Builders of radio-frequency matching networks need an adjustable vacuum capacitor with a gear-driven setting. The network's motor retunes it while power is on. A technician sometimes turns it by hand and may force it against either end. It must hold its setting with the motor off. Its vacuum is sealed for life, as the network has no pump.

The network carries the capacitor in two band clamps, which also lead the current. One is 50.8 mm in bore and 12 mm wide. The other is 82.5 mm in bore and 22 mm wide, with 15 mm of its circumference open at the split. This second end is earthed. Both clamps can be moved along the axis. The motor's pinion has module 0.8 and a 20 degree pressure angle, and is placed for a wheel of 64 mm pitch diameter beyond the earthed end.

The maker is a small works for glass vacuum tubes, building 1,000 capacitors a year. It closes glass parts on its lathe and cannot melt one shut on a finished vessel.

| Need | Target or limit |
|---|---|
| Capacitance range | 30 pF or less, to 800 pF or more |
| Peak voltage | 4 kV working, 6.5 kV on test |
| Current | 40 A rms at 13.56 MHz |
| Full range | 20 to 30 turns of the wheel |
| Torque to tune | 0.3 N m at most |
| Hand torque against either end | 2.5 N m without damage |
| Life | 20,000 sweeps of the full range and back |
| Surrounding air | −10 to 75 °C, 1 bar |
| Length over everything | 250 mm at most |
| Reach from the axis | 60 mm at most |
| Mass | 2.6 kg at most |

# The design

**How much stroke fits in 250 mm**

The capacitance must change by a factor of more than 25 inside a sealed vessel. Vanes on a turning shaft would need a rotary seal, and a sliding seal of any kind lets gas into a vacuum that nobody will pump again. A bellows passes straight motion through a closed wall. So I use two sets of concentric cylinders that slide into each other, with the moving set on a bellows.

The gap settles most of the length. With 0.7 mm gaps and 0.3 mm walls, eleven cylinders a side fit between 73 and 31 mm diameter and make 21 gaps. Each gives 0.0556 pF per mm divided by the logarithm of its diameter ratio, 43 pF/mm together. An overlap of 22 mm gives about 925 pF, after taking off the shorter inner cylinders.

Gaps of 1 mm would leave 16 gaps and 23 pF/mm. Then 800 pF needs 35 mm of overlap and about 37 mm of stroke. I work the bellows between 0.8 and 1.1 of its free length, so that stroke needs a free length of 123 mm instead of 81, and the whole passes 250 mm. Gaps of 0.5 mm fail the other way. I expect tolerances in spinning, guiding and jigging to take about 0.24 mm. The remaining 0.26 mm would see 25 kV/mm on test, and I want to stay below 15. At 0.7 mm the nominal field is 9.3 kV/mm.

The stroke is 24 mm: 22 mm of overlap, then 2 mm of separation to bring the minimum down. At full mesh the closest rim stays 1.5 mm from the opposite floor.

**Electrodes**

All cylinders are oxygen-free copper, spun on mandrels. Drawing would need 22 sets of press tools for 1,000 pieces each. Spinning asks for a corner radius, 0.9 mm outside, and leaves a 2 mm flange. Each flange sits on its own 0.5 mm step of a turned copper plate, which centres it by its hole for brazing. The inner cylinders are shorter because the steps rise towards each other. A 17.5 mm copper stem carries the fixed plate from the end cap.

**Joining copper to glass**

The works knows glass, so the insulator is a borosilicate tube, 89 mm outside with a 2 mm wall and a small side pip that is melted shut on the lathe. Copper expands five times as much. An iron-nickel-cobalt alloy would come closer, but it is magnetic and would heat at 13.56 MHz with 40 A on its surface. I keep copper and thin each rim until it yields instead of cracking the glass: 0.04 mm at the tip and 0.09 mm where it leaves the glass, 3 mm on. Air on the end pushes with 0.1013 × π/4 × 86² = 588 N, which is 24 MPa along that thin section. Round it, the air gives at most 0.1013 × 43 / 0.09 = 48 MPa, against about 60 for soft copper.

A glass bead outside and a liner inside grip each rim. The skirt and sleeve that carry the rims are spun, then turned thin on a plug.

Glass can't be melted shut at the end, so the vessel is pumped through a copper tube in the drive cup and pinched off. A small copper cap guards the pinch. It stands within the width of the larger clamp, so the clamp's split must straddle its 11.5 mm foot.

**What the air does to the drive**

The bellows is 316L, 56 mm outside, 44 mm inside, with 26 folds of 0.1 mm wall. Steel alone would carry the current badly, so its vacuum side has 40 µm of copper, about two skin depths. Inside is air, which pushes the electrode towards mesh with 0.1013 × π × 25² = 199 N. At minimum capacitance the bellows is 16 mm short of its free length and adds 80 N, making 279 N. At full mesh it is stretched 8 mm and takes off 40 N. The push never reverses, so the thread has no backlash in use.

A 1/4-28 screw covers the stroke in 24 / 0.907 = 26.5 turns. A 1/4-20 would need only 18.9. With friction of 0.15, the thread needs 279 N × 2.88 mm × tan 12.7° = 0.18 N m. A plain thrust collar at 7.25 mm mean radius would add 0.30 N m and break the limit, so the screw's collar runs on a 51100 ball bearing. The lead angle is 2.9 degrees. Even at a friction of 0.1 the friction angle is over 6 degrees, so the screw locks itself.

A hollow 304 rod, ground to 15.98 mm, slides in a honed 16 mm bore in a phosphor bronze guide. The bellows keeps it from turning. A 43 mm steady on the guide stands 0.5 mm inside the middle folds and stops them bowing. The bronze nut is brazed into the rod. Its flange lands in the guide at full mesh, so the electrode has a stop during pumping, before any drive is fitted. At the other end the moving plate meets the guide's inner end.

Housing and gear hub are aluminium. In bronze and steel they would add about 0.55 kg and take the mass to 2.9 kg. The hub carries a hobbed C45 gear with 80 teeth. Bearing, flanged bush, shim ring, circlip and fixing screws are bought. The bush takes the pinion's side load, and the thrust when someone forces the full-mesh stop.

**Order of assembly**

The hot work goes first, each step cooler than the one before where metals are brazed.

1. Braze cap, skirt, stem and fixed set; moving plate and cylinders; rod and nut; cup, guide and open exhaust tube, all at 800 °C. Hone the guide and grind the rod.
2. Slide the rod through the guide, then braze bellows, sleeve and moving set at 750 °C. Leak-test.
3. Fuse liners and beads to the rims, then both ends to the envelope in a jig that sets mesh and centring. Anneal.
4. Pump, bake at 250 °C, pinch off and glue on the cap. Silver the terminals and paint the seals.
5. Grease and screw on the drive head, then fit hub and gear. The head unscrews for greasing.

**Check against the brief**

| Need | Verdict |
|---|---|
| Maximum capacitance | Met: about 925 pF by calculation |
| Minimum capacitance | To be tested; I estimate 20 pF |
| 4 kV working, 6.5 kV test | Open at the worst gap, see below; to be tested on every unit |
| 40 A | To be tested; about 12 W of loss expected |
| Turns | Met: 26.5 |
| Torque | 0.18 N m in the thread at peak load; to be tested |
| Hand torque | To be tested; stresses below |
| Life | Open for the bellows' copper, see below; to be tested |
| Temperature | To be tested by cycling the seals |
| Length | Met: 225 mm, from nub to gear screws |
| Reach | Met: 54.5 mm, at the glass pip |
| Mass | Met: 2.35 kg |
| Clamps | Met: 12.5 and 23 mm of straight length, the second with its split over the stub |
| Pinion | Met: 80 teeth of module 0.8, 64 mm pitch diameter |
| Holds its setting | Self-locking by calculation; vibration to be tested |
| Vacuum sealed for life | To be tested |

For the hand torque I take a friction of 0.1. At the minimum stop, 2.5 N m puts 5.2 kN in the screw. With the torsion that is about 320 MPa at its 5 mm relief, against roughly 700 MPa yield. At full mesh the bush rubs too, which leaves 2.2 kN and about 390 MPa on the circlip groove.

Two weak spots stay open. If every tolerance adds up, a gap could shrink to about 0.21 mm, which would see 31 kV/mm on test. Before release, the tolerances of spinning, guiding and jigging must be tightened until the worst gap is at least 0.44 mm, to stay below my 15 kV/mm. The voltage test must still reject any unit that falls short. The bellows folds take a small set at each full stroke. I estimate 100,000 strokes for the wall, but its copper may begin to craze from 23,000, which is too close to the required life for an estimate. The bellows needs more folds, to strain each one less, and the length limit leaves 25 mm for them. The vacuum part, nut included, can't be repaired.

design.py (build123d, millimetres) builds the pieces and their assembly, and ends with product, the parts list, where each made piece names the folder of its shop programs. Its other words: bodies: what moves as one, the first standing still; joins: how the copies of a body hold; joints: a tree, each at 0 in the pose drawn; flexible: thin and springy; stops: copies that meet at the end of a range; couples: gears, screws, belts and cables; springs: their two ends; order: each copy with the way it comes from, and how far; show: about six seconds of the product at work; stands: false if it is held, hung or bolted down; mounted: what a wall, door or bench holds; part_of: the larger machine; yearly: how many are made in a year; spec: the ratings, loads, sizes and flows of such a product; fills: oil, gas, sand, potting or vacuum in a vessel, not drawn.

FILE: design.py
import math

from build123d import *


# A name that ends in _Z is a place along the axis, from the face of the fixed terminal.
FIT = 0.05  # comes off the shaft in braze joints and sliding fits
CHAMFER = 0.5

# Fixed end
CAP_D, CAP_WALL, CAP_R, CAP_FOOT_R = 50.8, 1.5, 4.5, 3  # takes a 2 inch band clamp
CAP_FLANGE_D, CAP_PILOT_L = 75, 0.5  # the flange doubles the skirt's shoulder against the air, and a step centres it
NUB_D, NUB_L = 8, 10
STEM_D, SPIGOT_D, SPIGOT_L = 17.5, 12, 10

# Copper-to-glass seals
SEAL_WALL, SEAL_R, FLARE_R = 1, 3, 15
FEATHER_L, FEATHER_ROOT, FEATHER_TIP, FEATHER_IN = 6, 0.14, 0.04, 3  # the thinned rim leaves the glass 0.09 thick
SKIRT_Z, SKIRT_D, SKIRT_RIM_D, SKIRT_FLARE, SKIRT_HOLE = 19.5, 81.5, 86, 12, 58
SLEEVE_RIM_D, SLEEVE_FLARE = 83.5, 10
SOCKET_D, SOCKET_L = 78.5, 8  # the sleeve stands on a shoulder in the cup
BEAD_L, BEAD_R, LINER_WALL = 4.5, 1.8, 1.5
FIXED_BEAD_D, DRIVE_BEAD_D = 91.5, 88.5

# Envelope
GLASS_Z, GLASS_L, GLASS_D, GLASS_WALL = 52.5, 42, 89, 2
GLASS_BLEND, GLASS_R, GLASS_STEP = 4, 30, 0.6  # it blends into each bead, and ends just under the bead's crest
PIP_Z, PIP_ANGLE, PIP_L, PIP_FOOT_D, PIP_D, PIP_TIP_D = 85, -45, 10, 15, 7.5, 4

# Electrodes: flanged cylinders, each on its own step of a plate, the moving ones between the fixed ones
CYLINDER_D = 73  # the outermost moving one
CYLINDERS, CYLINDER_L, CYLINDER_WALL, CYLINDER_R, GAP = 11, 27, 0.3, 0.9, 0.7
RISER, RISER_CHAMFER, TIP_CLEAR = 0.5, 0.15, 1.5  # a step's height, room for its root, and the least room before a rim
FIXED_Z, FIXED_PLATE_D, FIXED_PLATE_RIM, BOSS_D, BOSS_L = 23, 69.5, 1, 35, 5
PUMP_HOLES, PUMP_HOLE_D, PUMP_PCD = 3, 3, 22  # the room in the cap is pumped and rinsed through these
STROKE, TO_FULL_MESH = 24, 2  # from 22 of overlap to 2 apart, at 43 pF a millimetre
PLATE_Z, PLATE_D, PLATE_RIM, PLATE_L, PLATE_R, PLATE_BACK_D = 57, 74.5, 3.5, 8, 2, 57
BELLOWS_D, BELLOWS_FOLDS = 56, 26
BELLOWS_BORE, BELLOWS_PLY, BELLOWS_FREE = 44, 0.1, 81
CUFF_L = 1  # a recess in plate and cup centres each cuff, and laps it on face and rim
BELLOWS_RATE = 5  # N a millimetre

# Drive end
CUP_Z, CUP_L, CUP_D, CUP_R = 153, 39, 82.5, 10  # takes a 3 1/4 inch band clamp
CUP_WALL = 3
LIP_L, LIP_WALL = 6, 1
STUB_Z, STUB_ANGLE, STUB_D, STUB_L, STUB_FOOT_D, STUB_FOOT_L = 135, 45, 9, 13, 11.5, 2
STUB_BORE, STUB_DEPTH = 7.4, 9.5
EXHAUST_D, EXHAUST_BORE, EXHAUST_L, EXHAUST_HOLE = 4.5, 3, 9, 6
PINCH_L, PINCH_W, PINCH_T, PINCH_SHUT = 3, 6.6, 0.3, 1  # the cold weld that shuts the vessel
VENT_D, GUIDE_VENT_Z, HOUSING_VENT_Z = 2, 144.5, 170.8  # the air in the bellows breathes through guide and housing

# Guide, rod and nut
GUIDE_D, GUIDE_FLANGE_D, GUIDE_FLANGE_L = 27, 36, 3
STEADY_Z, STEADY_L, STEADY_D, STEADY_R = 96, 27, 43, 2  # 0.5 inside the middle folds: it keeps them on the axis and takes their heat
PILOT_D, PILOT_L = 30, 3  # centres the guide in the cup, and the housing on the guide
NOSE_D, NOSE_PITCH, NOSE_L, NOSE_RELIEF_D, NOSE_RELIEF_L = 27, 1.5, 15, 24.8, 2.5  # M27 x 1.5
STOP_Z, STOP_BORE = 136, 21  # the nut's flange lands here at full mesh
ROD_D, ROD_PLAY, ROD_BORE, ROD_RELIEF_D, ROD_SOCKET_L = 16, 0.02, 10, 15.5, 6  # ground, in a honed bore
NUT_D, NUT_L, NUT_FLANGE_D, NUT_FLANGE_L, RELIEF_L = 12, 15, 20, 3, 2
ROD_CENTRE_D, NUT_CENTRE_D = 11.5, 8  # 60 degree centres, between which the rod is ground true to the nut's thread

# Drive head
HOUSING_L, HOUSING_D, HOUSING_R = 33, 49, 5
STEP_D, STEP_L, STEP_R, STEP_ROOT_R, FOOT_D, FOOT_L, FOOT_R = 63, 13, 4, 2, 66, 3, 1
HOUSING_THREAD_L = 16.3  # six turns engage, which is stronger than the hollow nose itself
SEAT_D, SEAT_L, SEAT_WALL, SEAT_HOLE = 25, 5, 9, 10.5  # the thrust bearing floats 0.5 all round
BUSH_D, BUSH_L, BUSH_CHAMFER, BUSH_SEAT_L, JOURNAL_D = 16, 10, 0.4, 7.2, 9.97  # takes the side load of the pinion
BUSH_FLANGE_D, BUSH_FLANGE_L, SHIM_D, SHIM_T = 22, 3, 16, 1  # flange and DIN 988 ring take the back thrust at full mesh
BEARING_BORE, BEARING_D, BEARING_L, BEARING_CLEAR = 10, 24, 9, 11  # thrust ball bearing 51100
WASHER_R, BALL_TRACK_D, BALL_D, BALLS = 0.3, 17, 4.762, 10
CLIP_T, CLIP_GROOVE_D, CLIP_GROOVE_L, CLIP_PLAY, CLIP_LAND = 1, 9.6, 1.1, 0.2, 1.7  # DIN 471
SCREW_D, SCREW_PITCH, SCREW_L, SCREW_RELIEF_D = 6.35, 25.4 / 28, 41, 5  # 1/4-28 UNF
COLLAR_D, COLLAR_L, WASHER_SEAT_L = 19, 3, 4
SHAFT_D, SHAFT_L, FLAT_DEPTH, FLAT_L = 6.35, 20.5, 0.5, 6  # 1/4 inch shaft
HUB_Z, HUB_L, HUB_D, HUB_ROOT_R, HUB_FLANGE_D, HUB_FLANGE_L, HUB_R = 187, 23, 36, 4, 58, 7, 1.5
HUB_RECESS_D, HUB_SPIGOT_D = 25, 16
SET_SCREW_Z, SET_SCREW_D, SET_SCREW_L, SET_SCREW_ANGLES = 197, 4, 12, (0, 90)
DRIVE_ANGLE = 45
MODULE, TEETH, GEAR_L, PRESSURE_ANGLE, BACKLASH = 0.8, 80, 3, 20, 0.05
GEAR_SCREWS, GEAR_SCREW_ANGLE, GEAR_PCD, GEAR_HOLE, GEAR_SCREW_D, GEAR_SCREW_L = 3, 45, 27, 4.5, 4, 10
M4_CORE, GEAR_TAP_L, GEAR_DRILL_L = 3.3, 8.5, 11

# What follows from these
CAP_FLANGE_Z = SKIRT_Z + SEAL_WALL - CAP_PILOT_L
STEM_L = FIXED_Z - BOSS_L
CUP_BORE = CUP_D - 2 * CUP_WALL
SLEEVE_D = SOCKET_D - 2 * FIT
SLEEVE_Z = CUP_Z - CUP_L + SOCKET_L
SKIRT_L = GLASS_Z - BEAD_L + FEATHER_IN - SKIRT_Z
SLEEVE_L = SLEEVE_Z - (GLASS_Z + GLASS_L + BEAD_L - FEATHER_IN)
CUFF_SEAT_D = BELLOWS_D + 2 * FIT
FLOOR_T = CUP_WALL - CUFF_L
FLOOR_Z = CUP_Z - FLOOR_T
BELLOWS_Z = PLATE_Z + PLATE_L - CUFF_L
BELLOWS_L = FLOOR_Z - BELLOWS_Z
TRAVEL = (-TO_FULL_MESH, STROKE - TO_FULL_MESH)
ROD_Z = BELLOWS_Z - ROD_SOCKET_L
NUT_Z = STOP_Z + TO_FULL_MESH
ROD_L = NUT_Z - ROD_Z
GUIDE_L = BELLOWS_L - TRAVEL[1]  # its inner end stops the plate at least capacitance
BEARING_Z = CUP_Z + HOUSING_L - SEAT_L
COLLAR_Z = BEARING_Z + BEARING_L
BUSH_Z = BEARING_Z - SEAT_WALL
SHIM_Z = BUSH_Z - BUSH_FLANGE_L - CLIP_PLAY - SHIM_T
CLIP_Z = SHIM_Z - CLIP_T
JOURNAL_L = COLLAR_Z - CLIP_Z + CLIP_LAND
HUB_RECESS_L = COLLAR_Z + COLLAR_L - HUB_Z
GEAR_Z = HUB_Z + HUB_L
GEAR_D = MODULE * (TEETH + 2)
GEAR_HOLES = PolarLocations(GEAR_PCD / 2, GEAR_SCREWS, GEAR_SCREW_ANGLE).locations
CYLINDER_STEP = 4 * (CYLINDER_WALL + GAP)  # from one diameter of a set to the next
MOVING_DS = [CYLINDER_D - n * CYLINDER_STEP for n in range(CYLINDERS)]
FIXED_DS = [d - CYLINDER_STEP / 2 for d in MOVING_DS]
MESH_ROOM = PLATE_Z - TO_FULL_MESH - FIXED_Z - CYLINDER_WALL - TIP_CLEAR
CYLINDER_LS = [min(CYLINDER_L - n * RISER, MESH_ROOM - 2 * n * RISER) for n in range(CYLINDERS)]  # rims end level where there is room

UP = (Align.CENTER, Align.CENTER, Align.MIN)
DOWN = (Align.CENTER, Align.CENTER, Align.MAX)


def half_section(*corners):
    """The sketch of a round piece, from corners (diameter, z) or (diameter, z, fillet radius)."""
    with BuildSketch(Plane.XZ) as sketch:
        Polygon(*[(d / 2, z) for d, z, *_ in corners], align=None)
        for d, z, *radius in corners:
            if radius:
                fillet(sketch.vertices().sort_by_distance((d / 2, z))[0], radius[0])
    return sketch.sketch


def rim(piece, z):
    """The largest round edge of a piece at that height."""
    return piece.edges().filter_by(GeomType.CIRCLE).filter_by_position(Axis.Z, z - 0.01, z + 0.01).sort_by(SortBy.RADIUS)[-1]


def radial(angle, radius, z):
    """A plane that looks outward from the axis."""
    return Plane(Rot(Z=angle) * Location((radius, 0, z), (0, 90, 0)))


def stairs(diameters, way):
    """The corners of a plate's steps, from the rim inward: each seats one cylinder and centres it by its hole."""
    return [(d - CYLINDER_STEP - FIT, way * (n + rise) * RISER) for n, d in enumerate(diameters) for rise in (0, 1)]


def make_end_cap():
    seat, top, bore = CAP_FLANGE_Z + CAP_PILOT_L, CAP_FLANGE_Z + CAP_WALL, CAP_D - 2 * CAP_WALL
    wall = half_section((0, 0), (CAP_D, 0, CAP_R), (CAP_D, CAP_FLANGE_Z, CAP_FOOT_R), (SKIRT_HOLE - FIT, CAP_FLANGE_Z),
                        (SKIRT_HOLE - FIT, seat), (CAP_FLANGE_D, seat), (CAP_FLANGE_D, top), (bore, top, CAP_FOOT_R + CAP_WALL),
                        (bore, CAP_WALL, CAP_R - CAP_WALL), (0, CAP_WALL))
    with BuildPart() as cap:
        revolve(wall, Axis.Z)
        Hole(NUB_D / 2)
    return cap.part


def make_stem():
    """Carries the fixed plate and its current; its outer end is the nub."""
    nub = (NUB_D - FIT) / 2
    with BuildPart() as stem:
        with Locations((0, 0, CAP_WALL)):
            Cylinder(STEM_D / 2, STEM_L - CAP_WALL, align=UP)
            Cylinder(nub, CAP_WALL + NUB_L, align=DOWN)
        with Locations((0, 0, STEM_L)):
            Cylinder((SPIGOT_D - FIT) / 2, SPIGOT_L, align=UP)
        fillet(rim(stem, -NUB_L), NUB_D / 2 - CHAMFER)
        chamfer(rim(stem, STEM_L + SPIGOT_L), CHAMFER)
    return stem.part


def make_fixed_plate():
    body = half_section((0, -BOSS_L), (BOSS_D, -BOSS_L, CHAMFER), (BOSS_D, -FIXED_PLATE_RIM), (FIXED_PLATE_D, -FIXED_PLATE_RIM),
                        (FIXED_PLATE_D, 0), *stairs(FIXED_DS, 1), (0, CYLINDERS * RISER))
    with BuildPart() as plate:
        revolve(body, Axis.Z)
        Hole(SPIGOT_D / 2)
        chamfer(plate.edges().filter_by(GeomType.CIRCLE).group_by(Axis.Z)[0].sort_by(SortBy.RADIUS)[0], CHAMFER)
        with PolarLocations(PUMP_PCD / 2, PUMP_HOLES):
            Hole(PUMP_HOLE_D / 2)
    return plate.part


def make_cylinder(d, length):
    hole, bore = d - CYLINDER_STEP, d - 2 * CYLINDER_WALL
    wall = half_section((hole, RISER_CHAMFER), (hole + 2 * RISER_CHAMFER, 0), (d, 0, CYLINDER_R), (d, length), (bore, length),
                        (bore, CYLINDER_WALL, CYLINDER_R - CYLINDER_WALL), (hole, CYLINDER_WALL))
    with BuildPart() as cylinder:
        revolve(wall, Axis.Z)
    return cylinder.part


def seal_faces(d, rim_d, length, flare):
    """Outside and inside of a copper shell that flares and thins to a feather edge, which yields as the glass on it cools."""
    root = length - FEATHER_L
    return ([(d, root - flare, FLARE_R), (rim_d + 2 * FEATHER_ROOT, root, FLARE_R), (rim_d + 2 * FEATHER_TIP, length)],
            [(d - 2 * SEAL_WALL, root - flare, FLARE_R), (rim_d, root, FLARE_R), (rim_d, length)])


SKIRT_OUTSIDE, SKIRT_INSIDE = seal_faces(SKIRT_D, SKIRT_RIM_D, SKIRT_L, SKIRT_FLARE)
SLEEVE_OUTSIDE, SLEEVE_INSIDE = seal_faces(SLEEVE_D, SLEEVE_RIM_D, SLEEVE_L, SLEEVE_FLARE)


def make_seal_skirt():
    wall = half_section((SKIRT_HOLE, 0), (SKIRT_D, 0, SEAL_R), *SKIRT_OUTSIDE, *SKIRT_INSIDE[::-1],
                        (SKIRT_D - 2 * SEAL_WALL, SEAL_WALL, SEAL_R - SEAL_WALL), (SKIRT_HOLE, SEAL_WALL))
    with BuildPart() as skirt:
        revolve(wall, Axis.Z)
    return skirt.part


def make_seal_sleeve():
    wall = half_section((SLEEVE_D, 0), *SLEEVE_OUTSIDE, *SLEEVE_INSIDE[::-1], (SLEEVE_D - 2 * SEAL_WALL, 0))
    with BuildPart() as sleeve:
        revolve(wall, Axis.Z)
    return sleeve.part


def liner_outline(rim_d):
    """The glass ring that is paddled out, soft, against the inside of a feather edge."""
    bore = rim_d - 2 * LINER_WALL
    return [(bore, 0), (rim_d, 0), (rim_d, BEAD_L), (bore, BEAD_L)]


def bead_outline(d, rim_d):
    """The glass ring that is fused to the outside of a feather edge, and past its tip to the liner."""
    far, mouth = (rim_d + 2 * (FEATHER_TIP + (FEATHER_ROOT - FEATHER_TIP) * depth / FEATHER_L) for depth in (FEATHER_IN - BEAD_L, FEATHER_IN))
    return [(far, 0), (d, 0, GLASS_STEP), (d, BEAD_L, BEAD_R), (mouth, BEAD_L)]


def make_glass_ring(outline):
    section = half_section(*outline)
    with BuildPart() as ring:
        revolve(section, Axis.Z)
    return ring.part


GLASS_OUTSIDE = [(FIXED_BEAD_D - 2 * GLASS_STEP, 0), (GLASS_D, GLASS_BLEND, GLASS_R),
                 (GLASS_D, GLASS_L - GLASS_BLEND, GLASS_R), (DRIVE_BEAD_D - 2 * GLASS_STEP, GLASS_L)]
GLASS_INSIDE = [(d - 2 * GLASS_WALL, *rest) for d, *rest in GLASS_OUTSIDE]
PIP_OUTSIDE = [(PIP_FOOT_D, -GLASS_WALL / 2), (PIP_D, PIP_L / 4, 5), (PIP_TIP_D, PIP_L, 2), (0, PIP_L)]
PIP_INSIDE = [(PIP_D, -1.5 * GLASS_WALL), (PIP_TIP_D / 2, PIP_L / 2, 1), (0, PIP_L / 2)]


def make_envelope():
    side = radial(0, GLASS_D / 2, PIP_Z - GLASS_Z)
    wall = half_section(*GLASS_OUTSIDE, *GLASS_INSIDE[::-1])
    pip, hollow = (side * half_section((0, line[0][1]), *line) for line in (PIP_OUTSIDE, PIP_INSIDE))
    with BuildPart() as envelope:
        revolve(wall, Axis.Z)
        revolve(pip, Axis(side.origin, side.z_dir))  # a stem melted shut in the glass lathe; the pump works through the copper exhaust tube
        revolve(hollow, Axis(side.origin, side.z_dir), mode=Mode.SUBTRACT)
    return envelope.part


def make_moving_plate():
    cone = half_section((0, -CYLINDERS * RISER), *stairs(MOVING_DS, -1)[::-1], (PLATE_D, 0, CHAMFER), (PLATE_D, PLATE_RIM, PLATE_R),
                        (PLATE_BACK_D, PLATE_L), (0, PLATE_L))
    with BuildPart() as plate:
        revolve(cone, Axis.Z)
        with Locations((0, 0, PLATE_L)):
            CounterBoreHole(ROD_D / 2, CUFF_SEAT_D / 2, CUFF_L, CUFF_L + ROD_SOCKET_L)  # seats of rod and bellows
        with Locations((0, 0, PLATE_L - CUFF_L)):
            Cone(ROD_D / 2, ROD_D / 2 + CHAMFER, CHAMFER, align=DOWN, mode=Mode.SUBTRACT)
    return plate.part


def make_bellows():
    """Hydroformed, and trimmed just past a crest at each end: that leaves a cupped cuff of the full diameter."""
    with BuildPart() as bellows:
        Cylinder(BELLOWS_D / 2, BELLOWS_L, align=UP)  # the bellows machine takes the room that its folds fill, and forms them in it
        Hole(BELLOWS_BORE / 2)
    return bellows.part


def make_drive_cup():
    wall = half_section((0, 0), (CUP_D, 0, CUP_R), (CUP_D, CUP_L - LIP_L), (SOCKET_D + 2 * LIP_WALL, CUP_L), (CUP_BORE, CUP_L),
                        (CUP_BORE, CUP_WALL, CUP_R - CUP_WALL), (0, CUP_WALL))
    with BuildPart() as cup:
        revolve(wall, Axis.Z)
        with Locations((0, 0, CUP_L)):
            Hole(SOCKET_D / 2, SOCKET_L)
        with Locations((0, 0, CUP_WALL)):
            CounterBoreHole(PILOT_D / 2, CUFF_SEAT_D / 2, CUFF_L)  # seats of guide and bellows
        with Locations(radial(0, CUP_D / 2, CUP_Z - STUB_Z)):
            Hole(EXHAUST_HOLE / 2, 2 * CUP_WALL)
    return cup.part


def open_exhaust_tube(length):
    """As it is brazed in: open, for the purge gas while the glass is fused, and then for the pump."""
    with BuildPart() as tube:
        Cylinder((EXHAUST_HOLE - FIT) / 2, CUP_WALL, align=DOWN)
        Cylinder((STUB_BORE - FIT) / 2, STUB_FOOT_L, align=UP)
        Cylinder(EXHAUST_D / 2, length, align=UP)
        chamfer(rim(tube, -CUP_WALL), CHAMFER)
        Hole(EXHAUST_BORE / 2)
    return tube.part


def make_exhaust_tube():
    """Pinched shut on the pump, after the bake. The copper pump line that was butt-brazed to its tip falls away with the pinch."""
    round_l = EXHAUST_L - PINCH_L
    with BuildPart() as tube:
        add(open_exhaust_tube(round_l))
        for d, width, end, mode in ((EXHAUST_D, PINCH_W, EXHAUST_L, Mode.ADD), (EXHAUST_BORE, EXHAUST_D, EXHAUST_L - PINCH_SHUT, Mode.SUBTRACT)):
            with BuildSketch(Plane.XY.offset(round_l)):
                Circle(d / 2)
            with BuildSketch(Plane.XY.offset(end)):
                Ellipse(width / 2, PINCH_T / 2)
            loft(mode=mode)
    return tube.part


def make_side_stub():
    """The cap that guards the pinched end of the exhaust tube."""
    body = half_section((0, 0), (STUB_FOOT_D, 0), (STUB_FOOT_D, CHAMFER), (STUB_D, STUB_FOOT_L, 2), (STUB_D, STUB_L, STUB_D / 2 - CHAMFER), (0, STUB_L))
    with BuildPart() as stub:
        revolve(body, Axis.Z)
        Cylinder(STUB_BORE / 2, STUB_DEPTH, align=UP, mode=Mode.SUBTRACT)
    return stub.part


def make_guide():
    steady, land, end = STEADY_Z - FLOOR_Z, FLOOR_T + PILOT_L, FLOOR_T + NOSE_L
    body = half_section((0, -GUIDE_L), (GUIDE_D, -GUIDE_L, CHAMFER), (GUIDE_D, steady, CHAMFER), (STEADY_D, steady, STEADY_R),
                        (STEADY_D, steady + STEADY_L, STEADY_R), (GUIDE_D, steady + STEADY_L), (GUIDE_D, -GUIDE_FLANGE_L),
                        (GUIDE_FLANGE_D, -GUIDE_FLANGE_L), (GUIDE_FLANGE_D, 0), (PILOT_D - FIT, 0), (PILOT_D - FIT, land),
                        (NOSE_RELIEF_D, land), (NOSE_RELIEF_D, land + NOSE_RELIEF_L), (NOSE_D, land + NOSE_RELIEF_L), (NOSE_D, end), (0, end))
    with BuildPart() as guide:
        revolve(body, Axis.Z)
        chamfer(rim(guide, end), 2 * CHAMFER)
        chamfer(rim(guide, land), CHAMFER)
        with Locations((0, 0, end)):
            CounterBoreHole(ROD_D / 2, STOP_BORE / 2, CUP_Z + NOSE_L - STOP_Z)
        with Locations(radial(90, GUIDE_D / 2, GUIDE_VENT_Z - FLOOR_Z)):
            Hole(VENT_D / 2, GUIDE_D / 2)
    return guide.part


def make_rod():
    with BuildPart() as rod:
        Cylinder((ROD_D - ROD_PLAY) / 2, ROD_L - RELIEF_L, align=UP)
        Cylinder(ROD_RELIEF_D / 2, ROD_L, align=UP)  # the wheel runs out before the nut's flange
        chamfer(rim(rod, 0), CHAMFER)
        with Locations(Rot(X=180)):
            CounterSinkHole(ROD_BORE / 2, ROD_CENTRE_D / 2, counter_sink_angle=60)
        with Locations((0, 0, ROD_L)):
            CounterSinkHole(NUT_D / 2, NUT_D / 2 + CHAMFER, NUT_L + 1, counter_sink_angle=90)
    return rod.part


def make_drive_nut():
    """Brazed into the rod, so that its flange stops the electrode from the first pump-down on, with or without the drive head."""
    with BuildPart() as nut:
        Cylinder((NUT_D - FIT) / 2, NUT_L, align=DOWN)
        Cylinder(NUT_FLANGE_D / 2, NUT_FLANGE_L, align=UP)
        chamfer([rim(nut, -NUT_L), rim(nut, NUT_FLANGE_L)], CHAMFER)
        with Locations((0, 0, NUT_FLANGE_L)):
            CounterSinkHole(SCREW_D / 2, NUT_CENTRE_D / 2, counter_sink_angle=60)
    return nut.part


def make_housing():
    """Its flat foot clamps the cup's floor on the flange of the guide."""
    dome = half_section((0, 0), (FOOT_D, 0, CHAMFER), (FOOT_D, FOOT_L, FOOT_R), (STEP_D, FOOT_L), (STEP_D, STEP_L, STEP_R),
                        (HOUSING_D, STEP_L, STEP_ROOT_R), (HOUSING_D, HOUSING_L, HOUSING_R), (0, HOUSING_L))
    with BuildPart() as housing:
        revolve(dome, Axis.Z)
        with Locations(Rot(X=180)):
            CounterSinkHole(PILOT_D / 2, PILOT_D / 2 + CHAMFER, PILOT_L + CHAMFER, counter_sink_angle=90)
            CounterBoreHole((NOSE_D - NOSE_PITCH) / 2, NOSE_D / 2, HOUSING_THREAD_L, BUSH_Z - CUP_Z)
        with Locations(Pos(Z=BUSH_Z - CUP_Z) * Rot(X=180)):
            CounterSinkHole(BUSH_D / 2, BUSH_D / 2 + CHAMFER, BUSH_SEAT_L, counter_sink_angle=90)
        with Locations((0, 0, HOUSING_L)):
            CounterBoreHole(SEAT_HOLE / 2, SEAT_D / 2, SEAT_L)
        with Locations(radial(90, HOUSING_D / 2, HOUSING_VENT_Z - CUP_Z)):
            Hole(VENT_D / 2, HOUSING_D / 2)
    return housing.part


def make_lead_screw():
    groove, tip, shaft = CLIP_Z - COLLAR_Z, -JOURNAL_L - SCREW_L, SHAFT_D - FIT
    body = half_section((0, tip), (SCREW_D, tip), (SCREW_D, -JOURNAL_L - RELIEF_L), (SCREW_RELIEF_D, -JOURNAL_L - RELIEF_L),
                        (SCREW_RELIEF_D, -JOURNAL_L), (JOURNAL_D, -JOURNAL_L), (JOURNAL_D, groove), (CLIP_GROOVE_D, groove),
                        (CLIP_GROOVE_D, groove + CLIP_GROOVE_L), (JOURNAL_D, groove + CLIP_GROOVE_L),
                        (JOURNAL_D, -WASHER_SEAT_L - CHAMFER), (BEARING_BORE, -WASHER_SEAT_L), (BEARING_BORE, 0),
                        (COLLAR_D, 0), (COLLAR_D, COLLAR_L), (shaft, COLLAR_L), (shaft, COLLAR_L + SHAFT_L), (0, COLLAR_L + SHAFT_L))
    with BuildPart() as screw:
        revolve(body, Axis.Z)
        chamfer(rim(screw, tip), 1.5 * CHAMFER)
        chamfer([rim(screw, -JOURNAL_L), rim(screw, COLLAR_L + SHAFT_L)], CHAMFER)
        with Locations([radial(angle, shaft / 2 - FLAT_DEPTH, SET_SCREW_Z - COLLAR_Z) for angle in SET_SCREW_ANGLES]):
            Box(FLAT_L, SHAFT_D, 2 * FLAT_DEPTH, align=UP, mode=Mode.SUBTRACT)  # flats for the set screws
    return screw.part


def make_gear_hub():
    body = half_section((0, 0), (HUB_D, 0, HUB_R), (HUB_D, HUB_L - HUB_FLANGE_L, HUB_ROOT_R), (HUB_FLANGE_D, HUB_L - HUB_FLANGE_L, HUB_R),
                        (HUB_FLANGE_D, HUB_L, CHAMFER), (0, HUB_L))
    with BuildPart() as hub:
        revolve(body, Axis.Z)
        Cylinder((HUB_SPIGOT_D - FIT) / 2, HUB_L + GEAR_L, align=UP)
        chamfer(rim(hub, HUB_L + GEAR_L), CHAMFER)
        Cylinder(HUB_RECESS_D / 2, HUB_RECESS_L, align=UP, mode=Mode.SUBTRACT)
        Hole(SHAFT_D / 2)
        with Locations((0, 0, HUB_RECESS_L)):
            Cone(SHAFT_D / 2 + CHAMFER, SHAFT_D / 2, CHAMFER, align=UP, mode=Mode.SUBTRACT)
        with Locations([radial(angle, HUB_D / 2, SET_SCREW_Z - HUB_Z) for angle in SET_SCREW_ANGLES]):
            Hole(SET_SCREW_D / 2, HUB_D / 2 - SET_SCREW_D / 2)
        with Locations((0, 0, HUB_L)), Locations(GEAR_HOLES):
            CounterBoreHole(M4_CORE / 2, GEAR_SCREW_D / 2, GEAR_TAP_L, GEAR_DRILL_L)
    return hub.part


def make_gear():
    pitch, angle = MODULE * TEETH / 2, math.radians(PRESSURE_ANGLE)
    root = pitch - 1.25 * MODULE

    def flank(r, side):
        roll = math.acos(pitch * math.cos(angle) / r)
        half = (math.pi * MODULE / 2 - BACKLASH) / (2 * pitch) + (math.tan(angle) - angle) - (math.tan(roll) - roll)
        return r * math.cos(half), side * r * math.sin(half)

    with BuildSketch() as tooth:
        with BuildLine():
            for side in (1, -1):
                ThreePointArc(*[flank(r, side) for r in (root, pitch, GEAR_D / 2)])
            Line(flank(GEAR_D / 2, 1), flank(GEAR_D / 2, -1))
            Polyline(flank(root, 1), (root - MODULE, 0), flank(root, -1))
        make_face()
    with BuildPart() as gear:
        with BuildSketch():
            Circle(root)
            with PolarLocations(0, TEETH):
                add(tooth.sketch)
        extrude(amount=GEAR_L)
        with Locations(Rot(X=180)):
            CounterSinkHole(HUB_SPIGOT_D / 2, HUB_SPIGOT_D / 2 + CHAMFER, counter_sink_angle=90)
        with Locations(GEAR_HOLES):
            Hole(GEAR_HOLE / 2)
    return gear.part


def bearing_washer(bore, d):
    with BuildPart() as washer:
        Cylinder(d / 2, (BEARING_L - 0.55 * BALL_D) / 2, align=UP)
        Hole(bore / 2)
        fillet(washer.edges().filter_by(GeomType.CIRCLE).group_by(Axis.Z)[0], WASHER_R)
        with Locations((0, 0, BEARING_L / 2 + 0.02 * BALL_D - 0.02)):
            Torus(BALL_TRACK_D / 2, 0.52 * BALL_D, mode=Mode.SUBTRACT)
    return washer.part


def make_bearing_housing_washer():
    return bearing_washer(BEARING_CLEAR, BEARING_D)


def make_bearing_shaft_washer():
    return Location((0, 0, BEARING_L), (180, 0, 0)) * bearing_washer(BEARING_BORE, BEARING_D - 0.2)


def make_bearing_balls():
    with BuildPart() as balls:
        Cylinder(BALL_TRACK_D / 2 + 0.58 * BALL_D, 0.35 * BALL_D)  # the cage
        Hole(BALL_TRACK_D / 2 - 0.58 * BALL_D)
        with PolarLocations(BALL_TRACK_D / 2, BALLS):
            Sphere(BALL_D / 2)
    return Pos(Z=BEARING_L / 2) * balls.part


def make_bush():
    with BuildPart() as bush:
        Cylinder(BUSH_D / 2, BUSH_L - BUSH_FLANGE_L, align=DOWN)
        Cylinder(BUSH_FLANGE_D / 2, BUSH_FLANGE_L, align=UP)
        Hole(BEARING_BORE / 2)
        ends = bush.edges().filter_by(GeomType.CIRCLE).group_by(Axis.Z)
        chamfer(ends[0] + ends[-1], BUSH_CHAMFER)
    return bush.part


def make_shim_ring():
    with BuildPart() as ring:
        Cylinder(SHIM_D / 2, SHIM_T, align=UP)
        Hole((BEARING_BORE + FIT) / 2)
    return ring.part


def make_circlip(width=1.8, lug=3.3, gap=2.4, eye=1.5):
    inner = CLIP_GROOVE_D / 2
    with BuildPart() as clip:
        with BuildSketch():
            with Locations((0, 0.2 * width)):
                Circle(inner + 0.8 * width)
            with Locations([(side * (gap + lug) / 2, -inner - width / 2) for side in (1, -1)]):
                Circle(lug / 2)
                Circle(eye / 2, mode=Mode.SUBTRACT)
            Circle(inner, mode=Mode.SUBTRACT)
            Rectangle(gap + 0.2, 2 * inner, align=(Align.CENTER, Align.MAX), mode=Mode.SUBTRACT)
        extrude(amount=CLIP_T)
    return clip.part


def make_set_screw(key=2):
    with BuildPart() as screw:
        Cylinder(SET_SCREW_D / 2, SET_SCREW_L, align=DOWN)
        chamfer(rim(screw, -SET_SCREW_L), CHAMFER)
        with BuildSketch():
            RegularPolygon(key / 2, 6, major_radius=False)
        extrude(amount=-2 * key, mode=Mode.SUBTRACT)
    return screw.part


def make_gear_screw(head_d=7.6, head_l=2.2, key=2.5):
    with BuildPart() as screw:
        Cylinder(head_d / 2, head_l, align=UP)
        fillet(rim(screw, head_l), 0.9 * head_l)
        Cylinder(GEAR_SCREW_D / 2, GEAR_SCREW_L, align=DOWN)
        chamfer(rim(screw, -GEAR_SCREW_L), CHAMFER)
        with BuildSketch(Plane.XY.offset(head_l)):
            RegularPolygon(key / 2, 6, major_radius=False)
        extrude(amount=-0.6 * head_l, mode=Mode.SUBTRACT)
    return screw.part


def on_axis(z):
    return [0, z, FIXED_BEAD_D / 2]


def at(z, turn=0, reverse=False):
    return Location(on_axis(z), (-90, 0, 0)) * Rot(Z=turn) * Rot(X=180 * reverse)


if __name__ == "__main__":
    fixed = [at(FIXED_Z + n * RISER) * make_cylinder(d, CYLINDER_LS[n]) for n, d in enumerate(FIXED_DS)]
    moving = [at(PLATE_Z - n * RISER, reverse=True) * make_cylinder(d, CYLINDER_LS[n]) for n, d in enumerate(MOVING_DS)]
    set_screw, gear_screw = make_set_screw(), make_gear_screw()
    set_screw_top = (SHAFT_D - FIT) / 2 - FLAT_DEPTH + SET_SCREW_L
    port = at(STUB_Z) * radial(STUB_ANGLE, CUP_D / 2, 0).location
    assembly = Compound(children=[
        at(0) * make_end_cap(),  # End cap-1
        at(0) * make_stem(),  # Stem-1
        at(FIXED_Z) * make_fixed_plate(),  # Fixed plate-1
        fixed[0],  # Fixed cylinder 71-1
        fixed[1],  # Fixed cylinder 67-1
        fixed[2],  # Fixed cylinder 63-1
        fixed[3],  # Fixed cylinder 59-1
        fixed[4],  # Fixed cylinder 55-1
        fixed[5],  # Fixed cylinder 51-1
        fixed[6],  # Fixed cylinder 47-1
        fixed[7],  # Fixed cylinder 43-1
        fixed[8],  # Fixed cylinder 39-1
        fixed[9],  # Fixed cylinder 35-1
        fixed[10],  # Fixed cylinder 31-1
        at(SKIRT_Z) * make_seal_skirt(),  # Seal skirt-1
        at(GLASS_Z, reverse=True) * make_glass_ring(liner_outline(SKIRT_RIM_D)),  # Fixed liner-1
        at(GLASS_Z, reverse=True) * make_glass_ring(bead_outline(FIXED_BEAD_D, SKIRT_RIM_D)),  # Fixed bead-1
        at(GLASS_Z, PIP_ANGLE) * make_envelope(),  # Envelope-1
        at(GLASS_Z + GLASS_L) * make_glass_ring(bead_outline(DRIVE_BEAD_D, SLEEVE_RIM_D)),  # Drive bead-1
        at(GLASS_Z + GLASS_L) * make_glass_ring(liner_outline(SLEEVE_RIM_D)),  # Drive liner-1
        at(SLEEVE_Z, reverse=True) * make_seal_sleeve(),  # Seal sleeve-1
        at(CUP_Z, STUB_ANGLE, reverse=True) * make_drive_cup(),  # Drive cup-1
        port * make_exhaust_tube(),  # Exhaust tube-1
        port * make_side_stub(),  # Side stub-1
        at(FLOOR_Z) * make_guide(),  # Guide-1
        at(BELLOWS_Z) * make_bellows(),  # Bellows-1
        at(PLATE_Z) * make_moving_plate(),  # Moving plate-1
        moving[0],  # Moving cylinder 73-1
        moving[1],  # Moving cylinder 69-1
        moving[2],  # Moving cylinder 65-1
        moving[3],  # Moving cylinder 61-1
        moving[4],  # Moving cylinder 57-1
        moving[5],  # Moving cylinder 53-1
        moving[6],  # Moving cylinder 49-1
        moving[7],  # Moving cylinder 45-1
        moving[8],  # Moving cylinder 41-1
        moving[9],  # Moving cylinder 37-1
        moving[10],  # Moving cylinder 33-1
        at(ROD_Z) * make_rod(),  # Rod-1
        at(NUT_Z) * make_drive_nut(),  # Drive nut-1
        at(CUP_Z) * make_housing(),  # Housing-1
        at(BUSH_Z, reverse=True) * make_bush(),  # Bush-1
        at(BEARING_Z) * make_bearing_housing_washer(),  # Bearing housing washer-1
        at(BEARING_Z) * make_bearing_balls(),  # Bearing balls-1
        at(BEARING_Z) * make_bearing_shaft_washer(),  # Bearing shaft washer-1
        at(COLLAR_Z, DRIVE_ANGLE) * make_lead_screw(),  # Lead screw-1
        at(SHIM_Z) * make_shim_ring(),  # Shim ring-1
        at(CLIP_Z) * make_circlip(),  # Circlip-1
        at(HUB_Z, DRIVE_ANGLE) * make_gear_hub(),  # Gear hub-1
        *[at(SET_SCREW_Z, DRIVE_ANGLE) * radial(angle, set_screw_top, 0).location * set_screw for angle in SET_SCREW_ANGLES],  # Set screw
        at(GEAR_Z, DRIVE_ANGLE) * make_gear(),  # Gear-1
        *[at(GEAR_Z + GEAR_L, DRIVE_ANGLE) * place * gear_screw for place in GEAR_HOLES],  # Gear screw
    ])

FIXED = [f"Fixed cylinder {d:.0f}-1" for d in FIXED_DS]
MOVING = [f"Moving cylinder {d:.0f}-1" for d in MOVING_DS]
HUB_SCREWS = ["Set screw-1", "Set screw-2", "Gear screw-1", "Gear screw-2", "Gear screw-3"]
AXIS, BACK = [0, 1, 0], [0, -1, 0]
TURNS = [round(-360 * mm / SCREW_PITCH, 1) for mm in TRAVEL[::-1]]
AIR_LOAD = round(0.1013 * math.pi * ((BELLOWS_D + BELLOWS_BORE) / 4) ** 2)  # N toward full mesh; the self-locking thread holds it
PEAK_LOAD = AIR_LOAD + round(BELLOWS_RATE * (BELLOWS_FREE - BELLOWS_L + TRAVEL[1]))  # at least capacitance
COPPER, GLASS = "copper OFHC", "borosilicate glass 3.3"
BEARING = {"bought": "thrust ball bearing 51100, 10 x 24 x 9", "material": "bearing steel 100Cr6", "finish": "ground steel"}


def made(name, material, finish, **more):
    return {name: {"folder": name.lower().replace(" ", "_"), "material": material, "finish": finish, **more}}


def thread(male, d, pitch, start, end):
    return {"male": male, "d": d, "pitch": round(pitch, 3), "from": [0, 0, start], "to": [0, 0, end]}


def put(copy, way, travel):
    return {"put": [copy], "from": way, "travel": travel}


product = {
    "name": "Glass variable vacuum capacitor",
    "yearly": 1000,
    "pieces": {
        **made("End cap", COPPER, "silver", inside="copper"),
        **made("Stem", COPPER, "silver"),  # only the nub is plated
        **made("Fixed plate", COPPER, "copper"),
        **{name: piece for copy in FIXED + MOVING for name, piece in made(copy[:-2], COPPER, "copper").items()},
        **made("Seal skirt", COPPER, "black paint", inside="copper"),
        **made("Fixed liner", GLASS, "#a02858 glass"),  # beads and liners are clear; the red is the copper's oxide under them
        **made("Fixed bead", GLASS, "#a02858 glass"),
        **made("Envelope", GLASS, "clear"),
        **made("Drive bead", GLASS, "#9c2c20 glass"),
        **made("Drive liner", GLASS, "#9c2c20 glass"),
        **made("Seal sleeve", COPPER, "black paint", inside="copper"),
        **made("Drive cup", COPPER, "silver", inside="copper"),
        **made("Exhaust tube", COPPER, "copper", set=True),
        **made("Side stub", COPPER, "silver"),
        **made("Guide", "phosphor bronze", "bronze", threads=[thread(True, NOSE_D, NOSE_PITCH, FLOOR_T + PILOT_L + NOSE_RELIEF_L, FLOOR_T + NOSE_L)]),
        **made("Bellows", "stainless steel 316L", "copper"),
        **made("Moving plate", COPPER, "copper"),
        **made("Rod", "stainless steel 304", "stainless steel"),
        **made("Drive nut", "phosphor bronze", "bronze", threads=[thread(False, SCREW_D, SCREW_PITCH, NUT_FLANGE_L, -NUT_L)]),
        **made("Housing", "aluminium 6061-T6", "aluminium", threads=[thread(False, NOSE_D, NOSE_PITCH, PILOT_L + CHAMFER, HOUSING_THREAD_L)]),
        **made("Lead screw", "stainless steel 17-4PH", "stainless steel",  # bar bought aged, H1150: it bears a hand at either stop
               threads=[thread(True, SCREW_D, SCREW_PITCH, -JOURNAL_L - RELIEF_L, -JOURNAL_L - SCREW_L)]),
        **made("Gear hub", "aluminium 6061-T6", "#8f8c86 aluminium"),
        **made("Gear", "steel C45", "blackened steel"),
        "Bearing housing washer": {**BEARING, "grams": 7.4},
        "Bearing balls": {**BEARING, "material": "bearing steel 100Cr6 balls in a pressed steel cage", "grams": 5.0},
        "Bearing shaft washer": {**BEARING, "grams": 7.6},
        "Bush": {"bought": "flanged sintered bush 10 x 16 x 10, flange 22 x 3", "material": "sintered bronze SINT-A50, oil-soaked",
                 "finish": "bronze", "grams": 11.6},
        "Shim ring": {"bought": "shim ring 10 x 16 x 1, steel, DIN 988", "material": "steel strip, cold rolled", "finish": "steel", "grams": 1},
        "Circlip": {"bought": "shaft circlip DIN 471 10 x 1, groove 9.6 x 1.1", "material": "spring steel", "finish": "blackened steel",
                    "grams": 0.4, "flexible": True},
        "Set screw": {"bought": f"ISO4026 M{SET_SCREW_D}x{SET_SCREW_L}"},
        "Gear screw": {"bought": f"ISO7380 M{GEAR_SCREW_D}x{GEAR_SCREW_L}"},
    },
    "bodies": {
        "vessel": ["Drive cup-1"],
        "cage": ["Bearing balls-1"],
        "electrode": ["Moving plate-1", *MOVING, "Rod-1", "Drive nut-1"],
        "drive": ["Lead screw-1", "Bearing shaft washer-1", "Shim ring-1", "Circlip-1", "Gear hub-1", "Gear-1", *HUB_SCREWS],
    },
    "joins": [
        # First vacuum braze, at 800 C: silver-copper, with a little nickel to wet the rod
        ["Seal skirt-1", "End cap-1", "braze"], ["End cap-1", "Stem-1", "braze"], ["Drive nut-1", "Rod-1", "braze"],
        *[[copy, "Fixed plate-1", "braze"] for copy in ("Stem-1", *FIXED)],
        *[[copy, "Moving plate-1", "braze"] for copy in MOVING],
        *[[copy, "Drive cup-1", "braze"] for copy in ("Exhaust tube-1", "Guide-1")],
        # Second vacuum braze, at 750 C: silver-copper-indium foil under both cuffs and rings at rod and sleeve; upright, the bellows at its free length
        ["Bellows-1", "Drive cup-1", "braze"], ["Rod-1", "Moving plate-1", "braze"], ["Seal sleeve-1", "Drive cup-1", "braze"],
        # Glass-to-copper seals: bead and liner melt into one ring, which bonds to both borated faces of the feather edge
        ["Fixed bead-1", "Seal skirt-1", "weld"], ["Drive bead-1", "Seal sleeve-1", "weld"],
        ["Fixed bead-1", "Fixed liner-1", "weld"], ["Drive bead-1", "Drive liner-1", "weld"],
        ["Fixed bead-1", "Envelope-1", "weld"], ["Drive bead-1", "Envelope-1", "weld"],  # the jig sets mesh and centring while these are soft
        ["Side stub-1", "Exhaust tube-1", "glue"], ["Side stub-1", "Drive cup-1", "glue"],  # epoxy, outside the vacuum
        ["Bush-1", "Housing-1", "press"],  # sold oversize for an H7 seat
        # The drive reverses, so every fixing thread has thread locker; the housing's is low-strength, and it unscrews for greasing
        ["Housing-1", "Guide-1", "glue"], *[[copy, "Gear hub-1", "glue"] for copy in HUB_SCREWS],
    ],
    "joints": [
        {"name": "tune", "type": "hinge", "on": "vessel", "moves": "drive", "at": on_axis(COLLAR_Z), "axis": AXIS, "range": TURNS},
        {"name": "cage", "type": "hinge", "on": "vessel", "moves": "cage", "at": on_axis(BEARING_Z), "axis": AXIS},
        {"name": "stroke", "type": "slide", "on": "vessel", "moves": "electrode", "at": on_axis(STOP_Z), "axis": AXIS, "range": TRAVEL},
    ],
    "couples": [{"follows": "stroke", "drive": "tune", "ratio": -SCREW_PITCH / 360, "between": ["Drive nut-1", "Lead screw-1"]}],
    "stops": [{"joint": "stroke", "at": TRAVEL[0], "between": ["Drive nut-1", "Guide-1"]},
              {"joint": "stroke", "at": TRAVEL[1], "between": ["Moving plate-1", "Guide-1"]}],
    # The bellows seals, carries the current in its copper skin and keeps the electrode from turning.
    # It spans two bodies: its moving cuff is brazed into the plate's recess as the other is into the cup's
    "springs": [{"copy": "Bellows-1", "from": ["electrode", on_axis(BELLOWS_Z)], "to": ["vessel", on_axis(FLOOR_Z)]}],
    "fills": [{"in": "Envelope-1", "of": "vacuum", "litres": 0.4},
              {"in": "Drive nut-1", "of": "lithium grease NLGI 2 with MoS2", "litres": 0.0005},
              {"in": "Bearing balls-1", "of": "lithium grease NLGI 2 with MoS2", "litres": 0.0003},
              {"in": "Guide-1", "of": "slideway oil ISO VG 68", "litres": 0.0001}],
    "order": [
        {"group": "fixed end", "steps": [
            {"put": ["Seal skirt-1"]}, put("End cap-1", AXIS, 60), put("Stem-1", AXIS, 70), put("Fixed plate-1", AXIS, 40),
            *[put(copy, AXIS, 40) for copy in FIXED], put("Fixed liner-1", AXIS, 10), put("Fixed bead-1", AXIS, 10)]},
        {"group": "moving set", "steps": [{"put": ["Moving plate-1"]}, *[put(copy, BACK, 40) for copy in MOVING]]},
        {"group": "rod", "steps": [{"put": ["Rod-1"]}, put("Drive nut-1", AXIS, 20)]},
        {"group": "drive end", "steps": [
            {"put": ["Drive cup-1"]}, put("Guide-1", BACK, 60), put("Exhaust tube-1", [1, 0, -1], 10), put("@rod", AXIS, 115),
            put("Bellows-1", BACK, 100), put("Seal sleeve-1", BACK, 70), put("@moving set", BACK, 15),
            # After the helium test the rim is beaded, with a split shield round the folds; both ends are then annealed and bright-dipped
            put("Drive liner-1", BACK, 80), put("Drive bead-1", BACK, 80)]},
        # The open exhaust tube feeds forming gas while the envelope is fused on; the whole vessel is then annealed in that gas at 560 C
        {"put": ["@drive end"]}, put("Envelope-1", BACK, 75), put("@fixed end", BACK, 40),
        # With the nut on its stop, the vessel is pumped through that tube, baked and pinched off; plating and paint follow
        put("Side stub-1", [1, 0, -1], 15),
        # The guide is oiled, and the lead thread, shim ring and bearing are greased, before the head goes on
        {"group": "head", "steps": [
            {"put": ["Housing-1"]}, put("Bush-1", BACK, 30),
            {"put": ["Bearing housing washer-1", "Bearing balls-1", "Bearing shaft washer-1"], "from": AXIS, "travel": 15},
            put("Lead screw-1", AXIS, 65), put("Shim ring-1", BACK, 50), put("Circlip-1", BACK, 50)]},
        put("@head", AXIS, 45), put("Gear hub-1", AXIS, 35), put("Set screw-1", [1, 0, -1], 20), put("Set screw-2", [-1, 0, -1], 20),
        put("Gear-1", AXIS, 10), {"put": ["Gear screw-1", "Gear screw-2", "Gear screw-3"], "from": AXIS, "travel": 15},
    ],
    "show": [{"move": {"tune": angle, "cage": angle / 2}, "seconds": seconds} for angle, seconds in ((TURNS[0], 3), (TURNS[1], 3), (0, 0.5))],
    "stands": False,
    "mounted": ["Drive cup-1", "End cap-1"],  # in the band clamps that lead the current; the host earths the cup and guards the live end
    "part_of": "RF matching network",
    "spec": {
        "size": [FIXED_BEAD_D, 225, FIXED_BEAD_D], "grams": 2350,
        "mates": [["End cap-1", f"band clamp {CAP_D}"], ["Drive cup-1", f"band clamp {CUP_D}"], ["Gear-1", f"spur pinion, module {MODULE}"]],
        "flows": [{"of": "air", "bar": 0, "in": list((at(HOUSING_VENT_Z) * Pos(Y=HOUSING_D / 2 - 1)).position),
                   "out": list((at(GUIDE_VENT_Z) * Pos(Y=NOSE_D / 2 - 1)).position), "bore": 1}],
        "vacuum": ["Envelope-1", "Fixed bead-1", "Fixed liner-1", "Seal skirt-1", "End cap-1", "Stem-1", "Fixed plate-1", *FIXED, "Drive bead-1",
                   "Drive liner-1", "Seal sleeve-1", "Drive cup-1", "Exhaust tube-1", "Bellows-1", "Moving plate-1", *MOVING],
        "mbar": 1e-7, "bake_c": 250,  # once, on the pump, without paint, grease or drive head
        "range_c": [-20, 87], "watts": 15,  # the loss at 45 A
        "work": [{"drive": "tune", "by": "motor", "out": "stroke", "travel": STROKE, "newtons": PEAK_LOAD, "rated": 300}],  # the host's motor
        "loads": [{"on": "Moving plate-1", "newtons": PEAK_LOAD, "way": BACK, "at": on_axis(ROD_Z)},
                  {"joint": "tune", "newton_metres": 3}],  # a hand on the gear, against a stop
    },
}
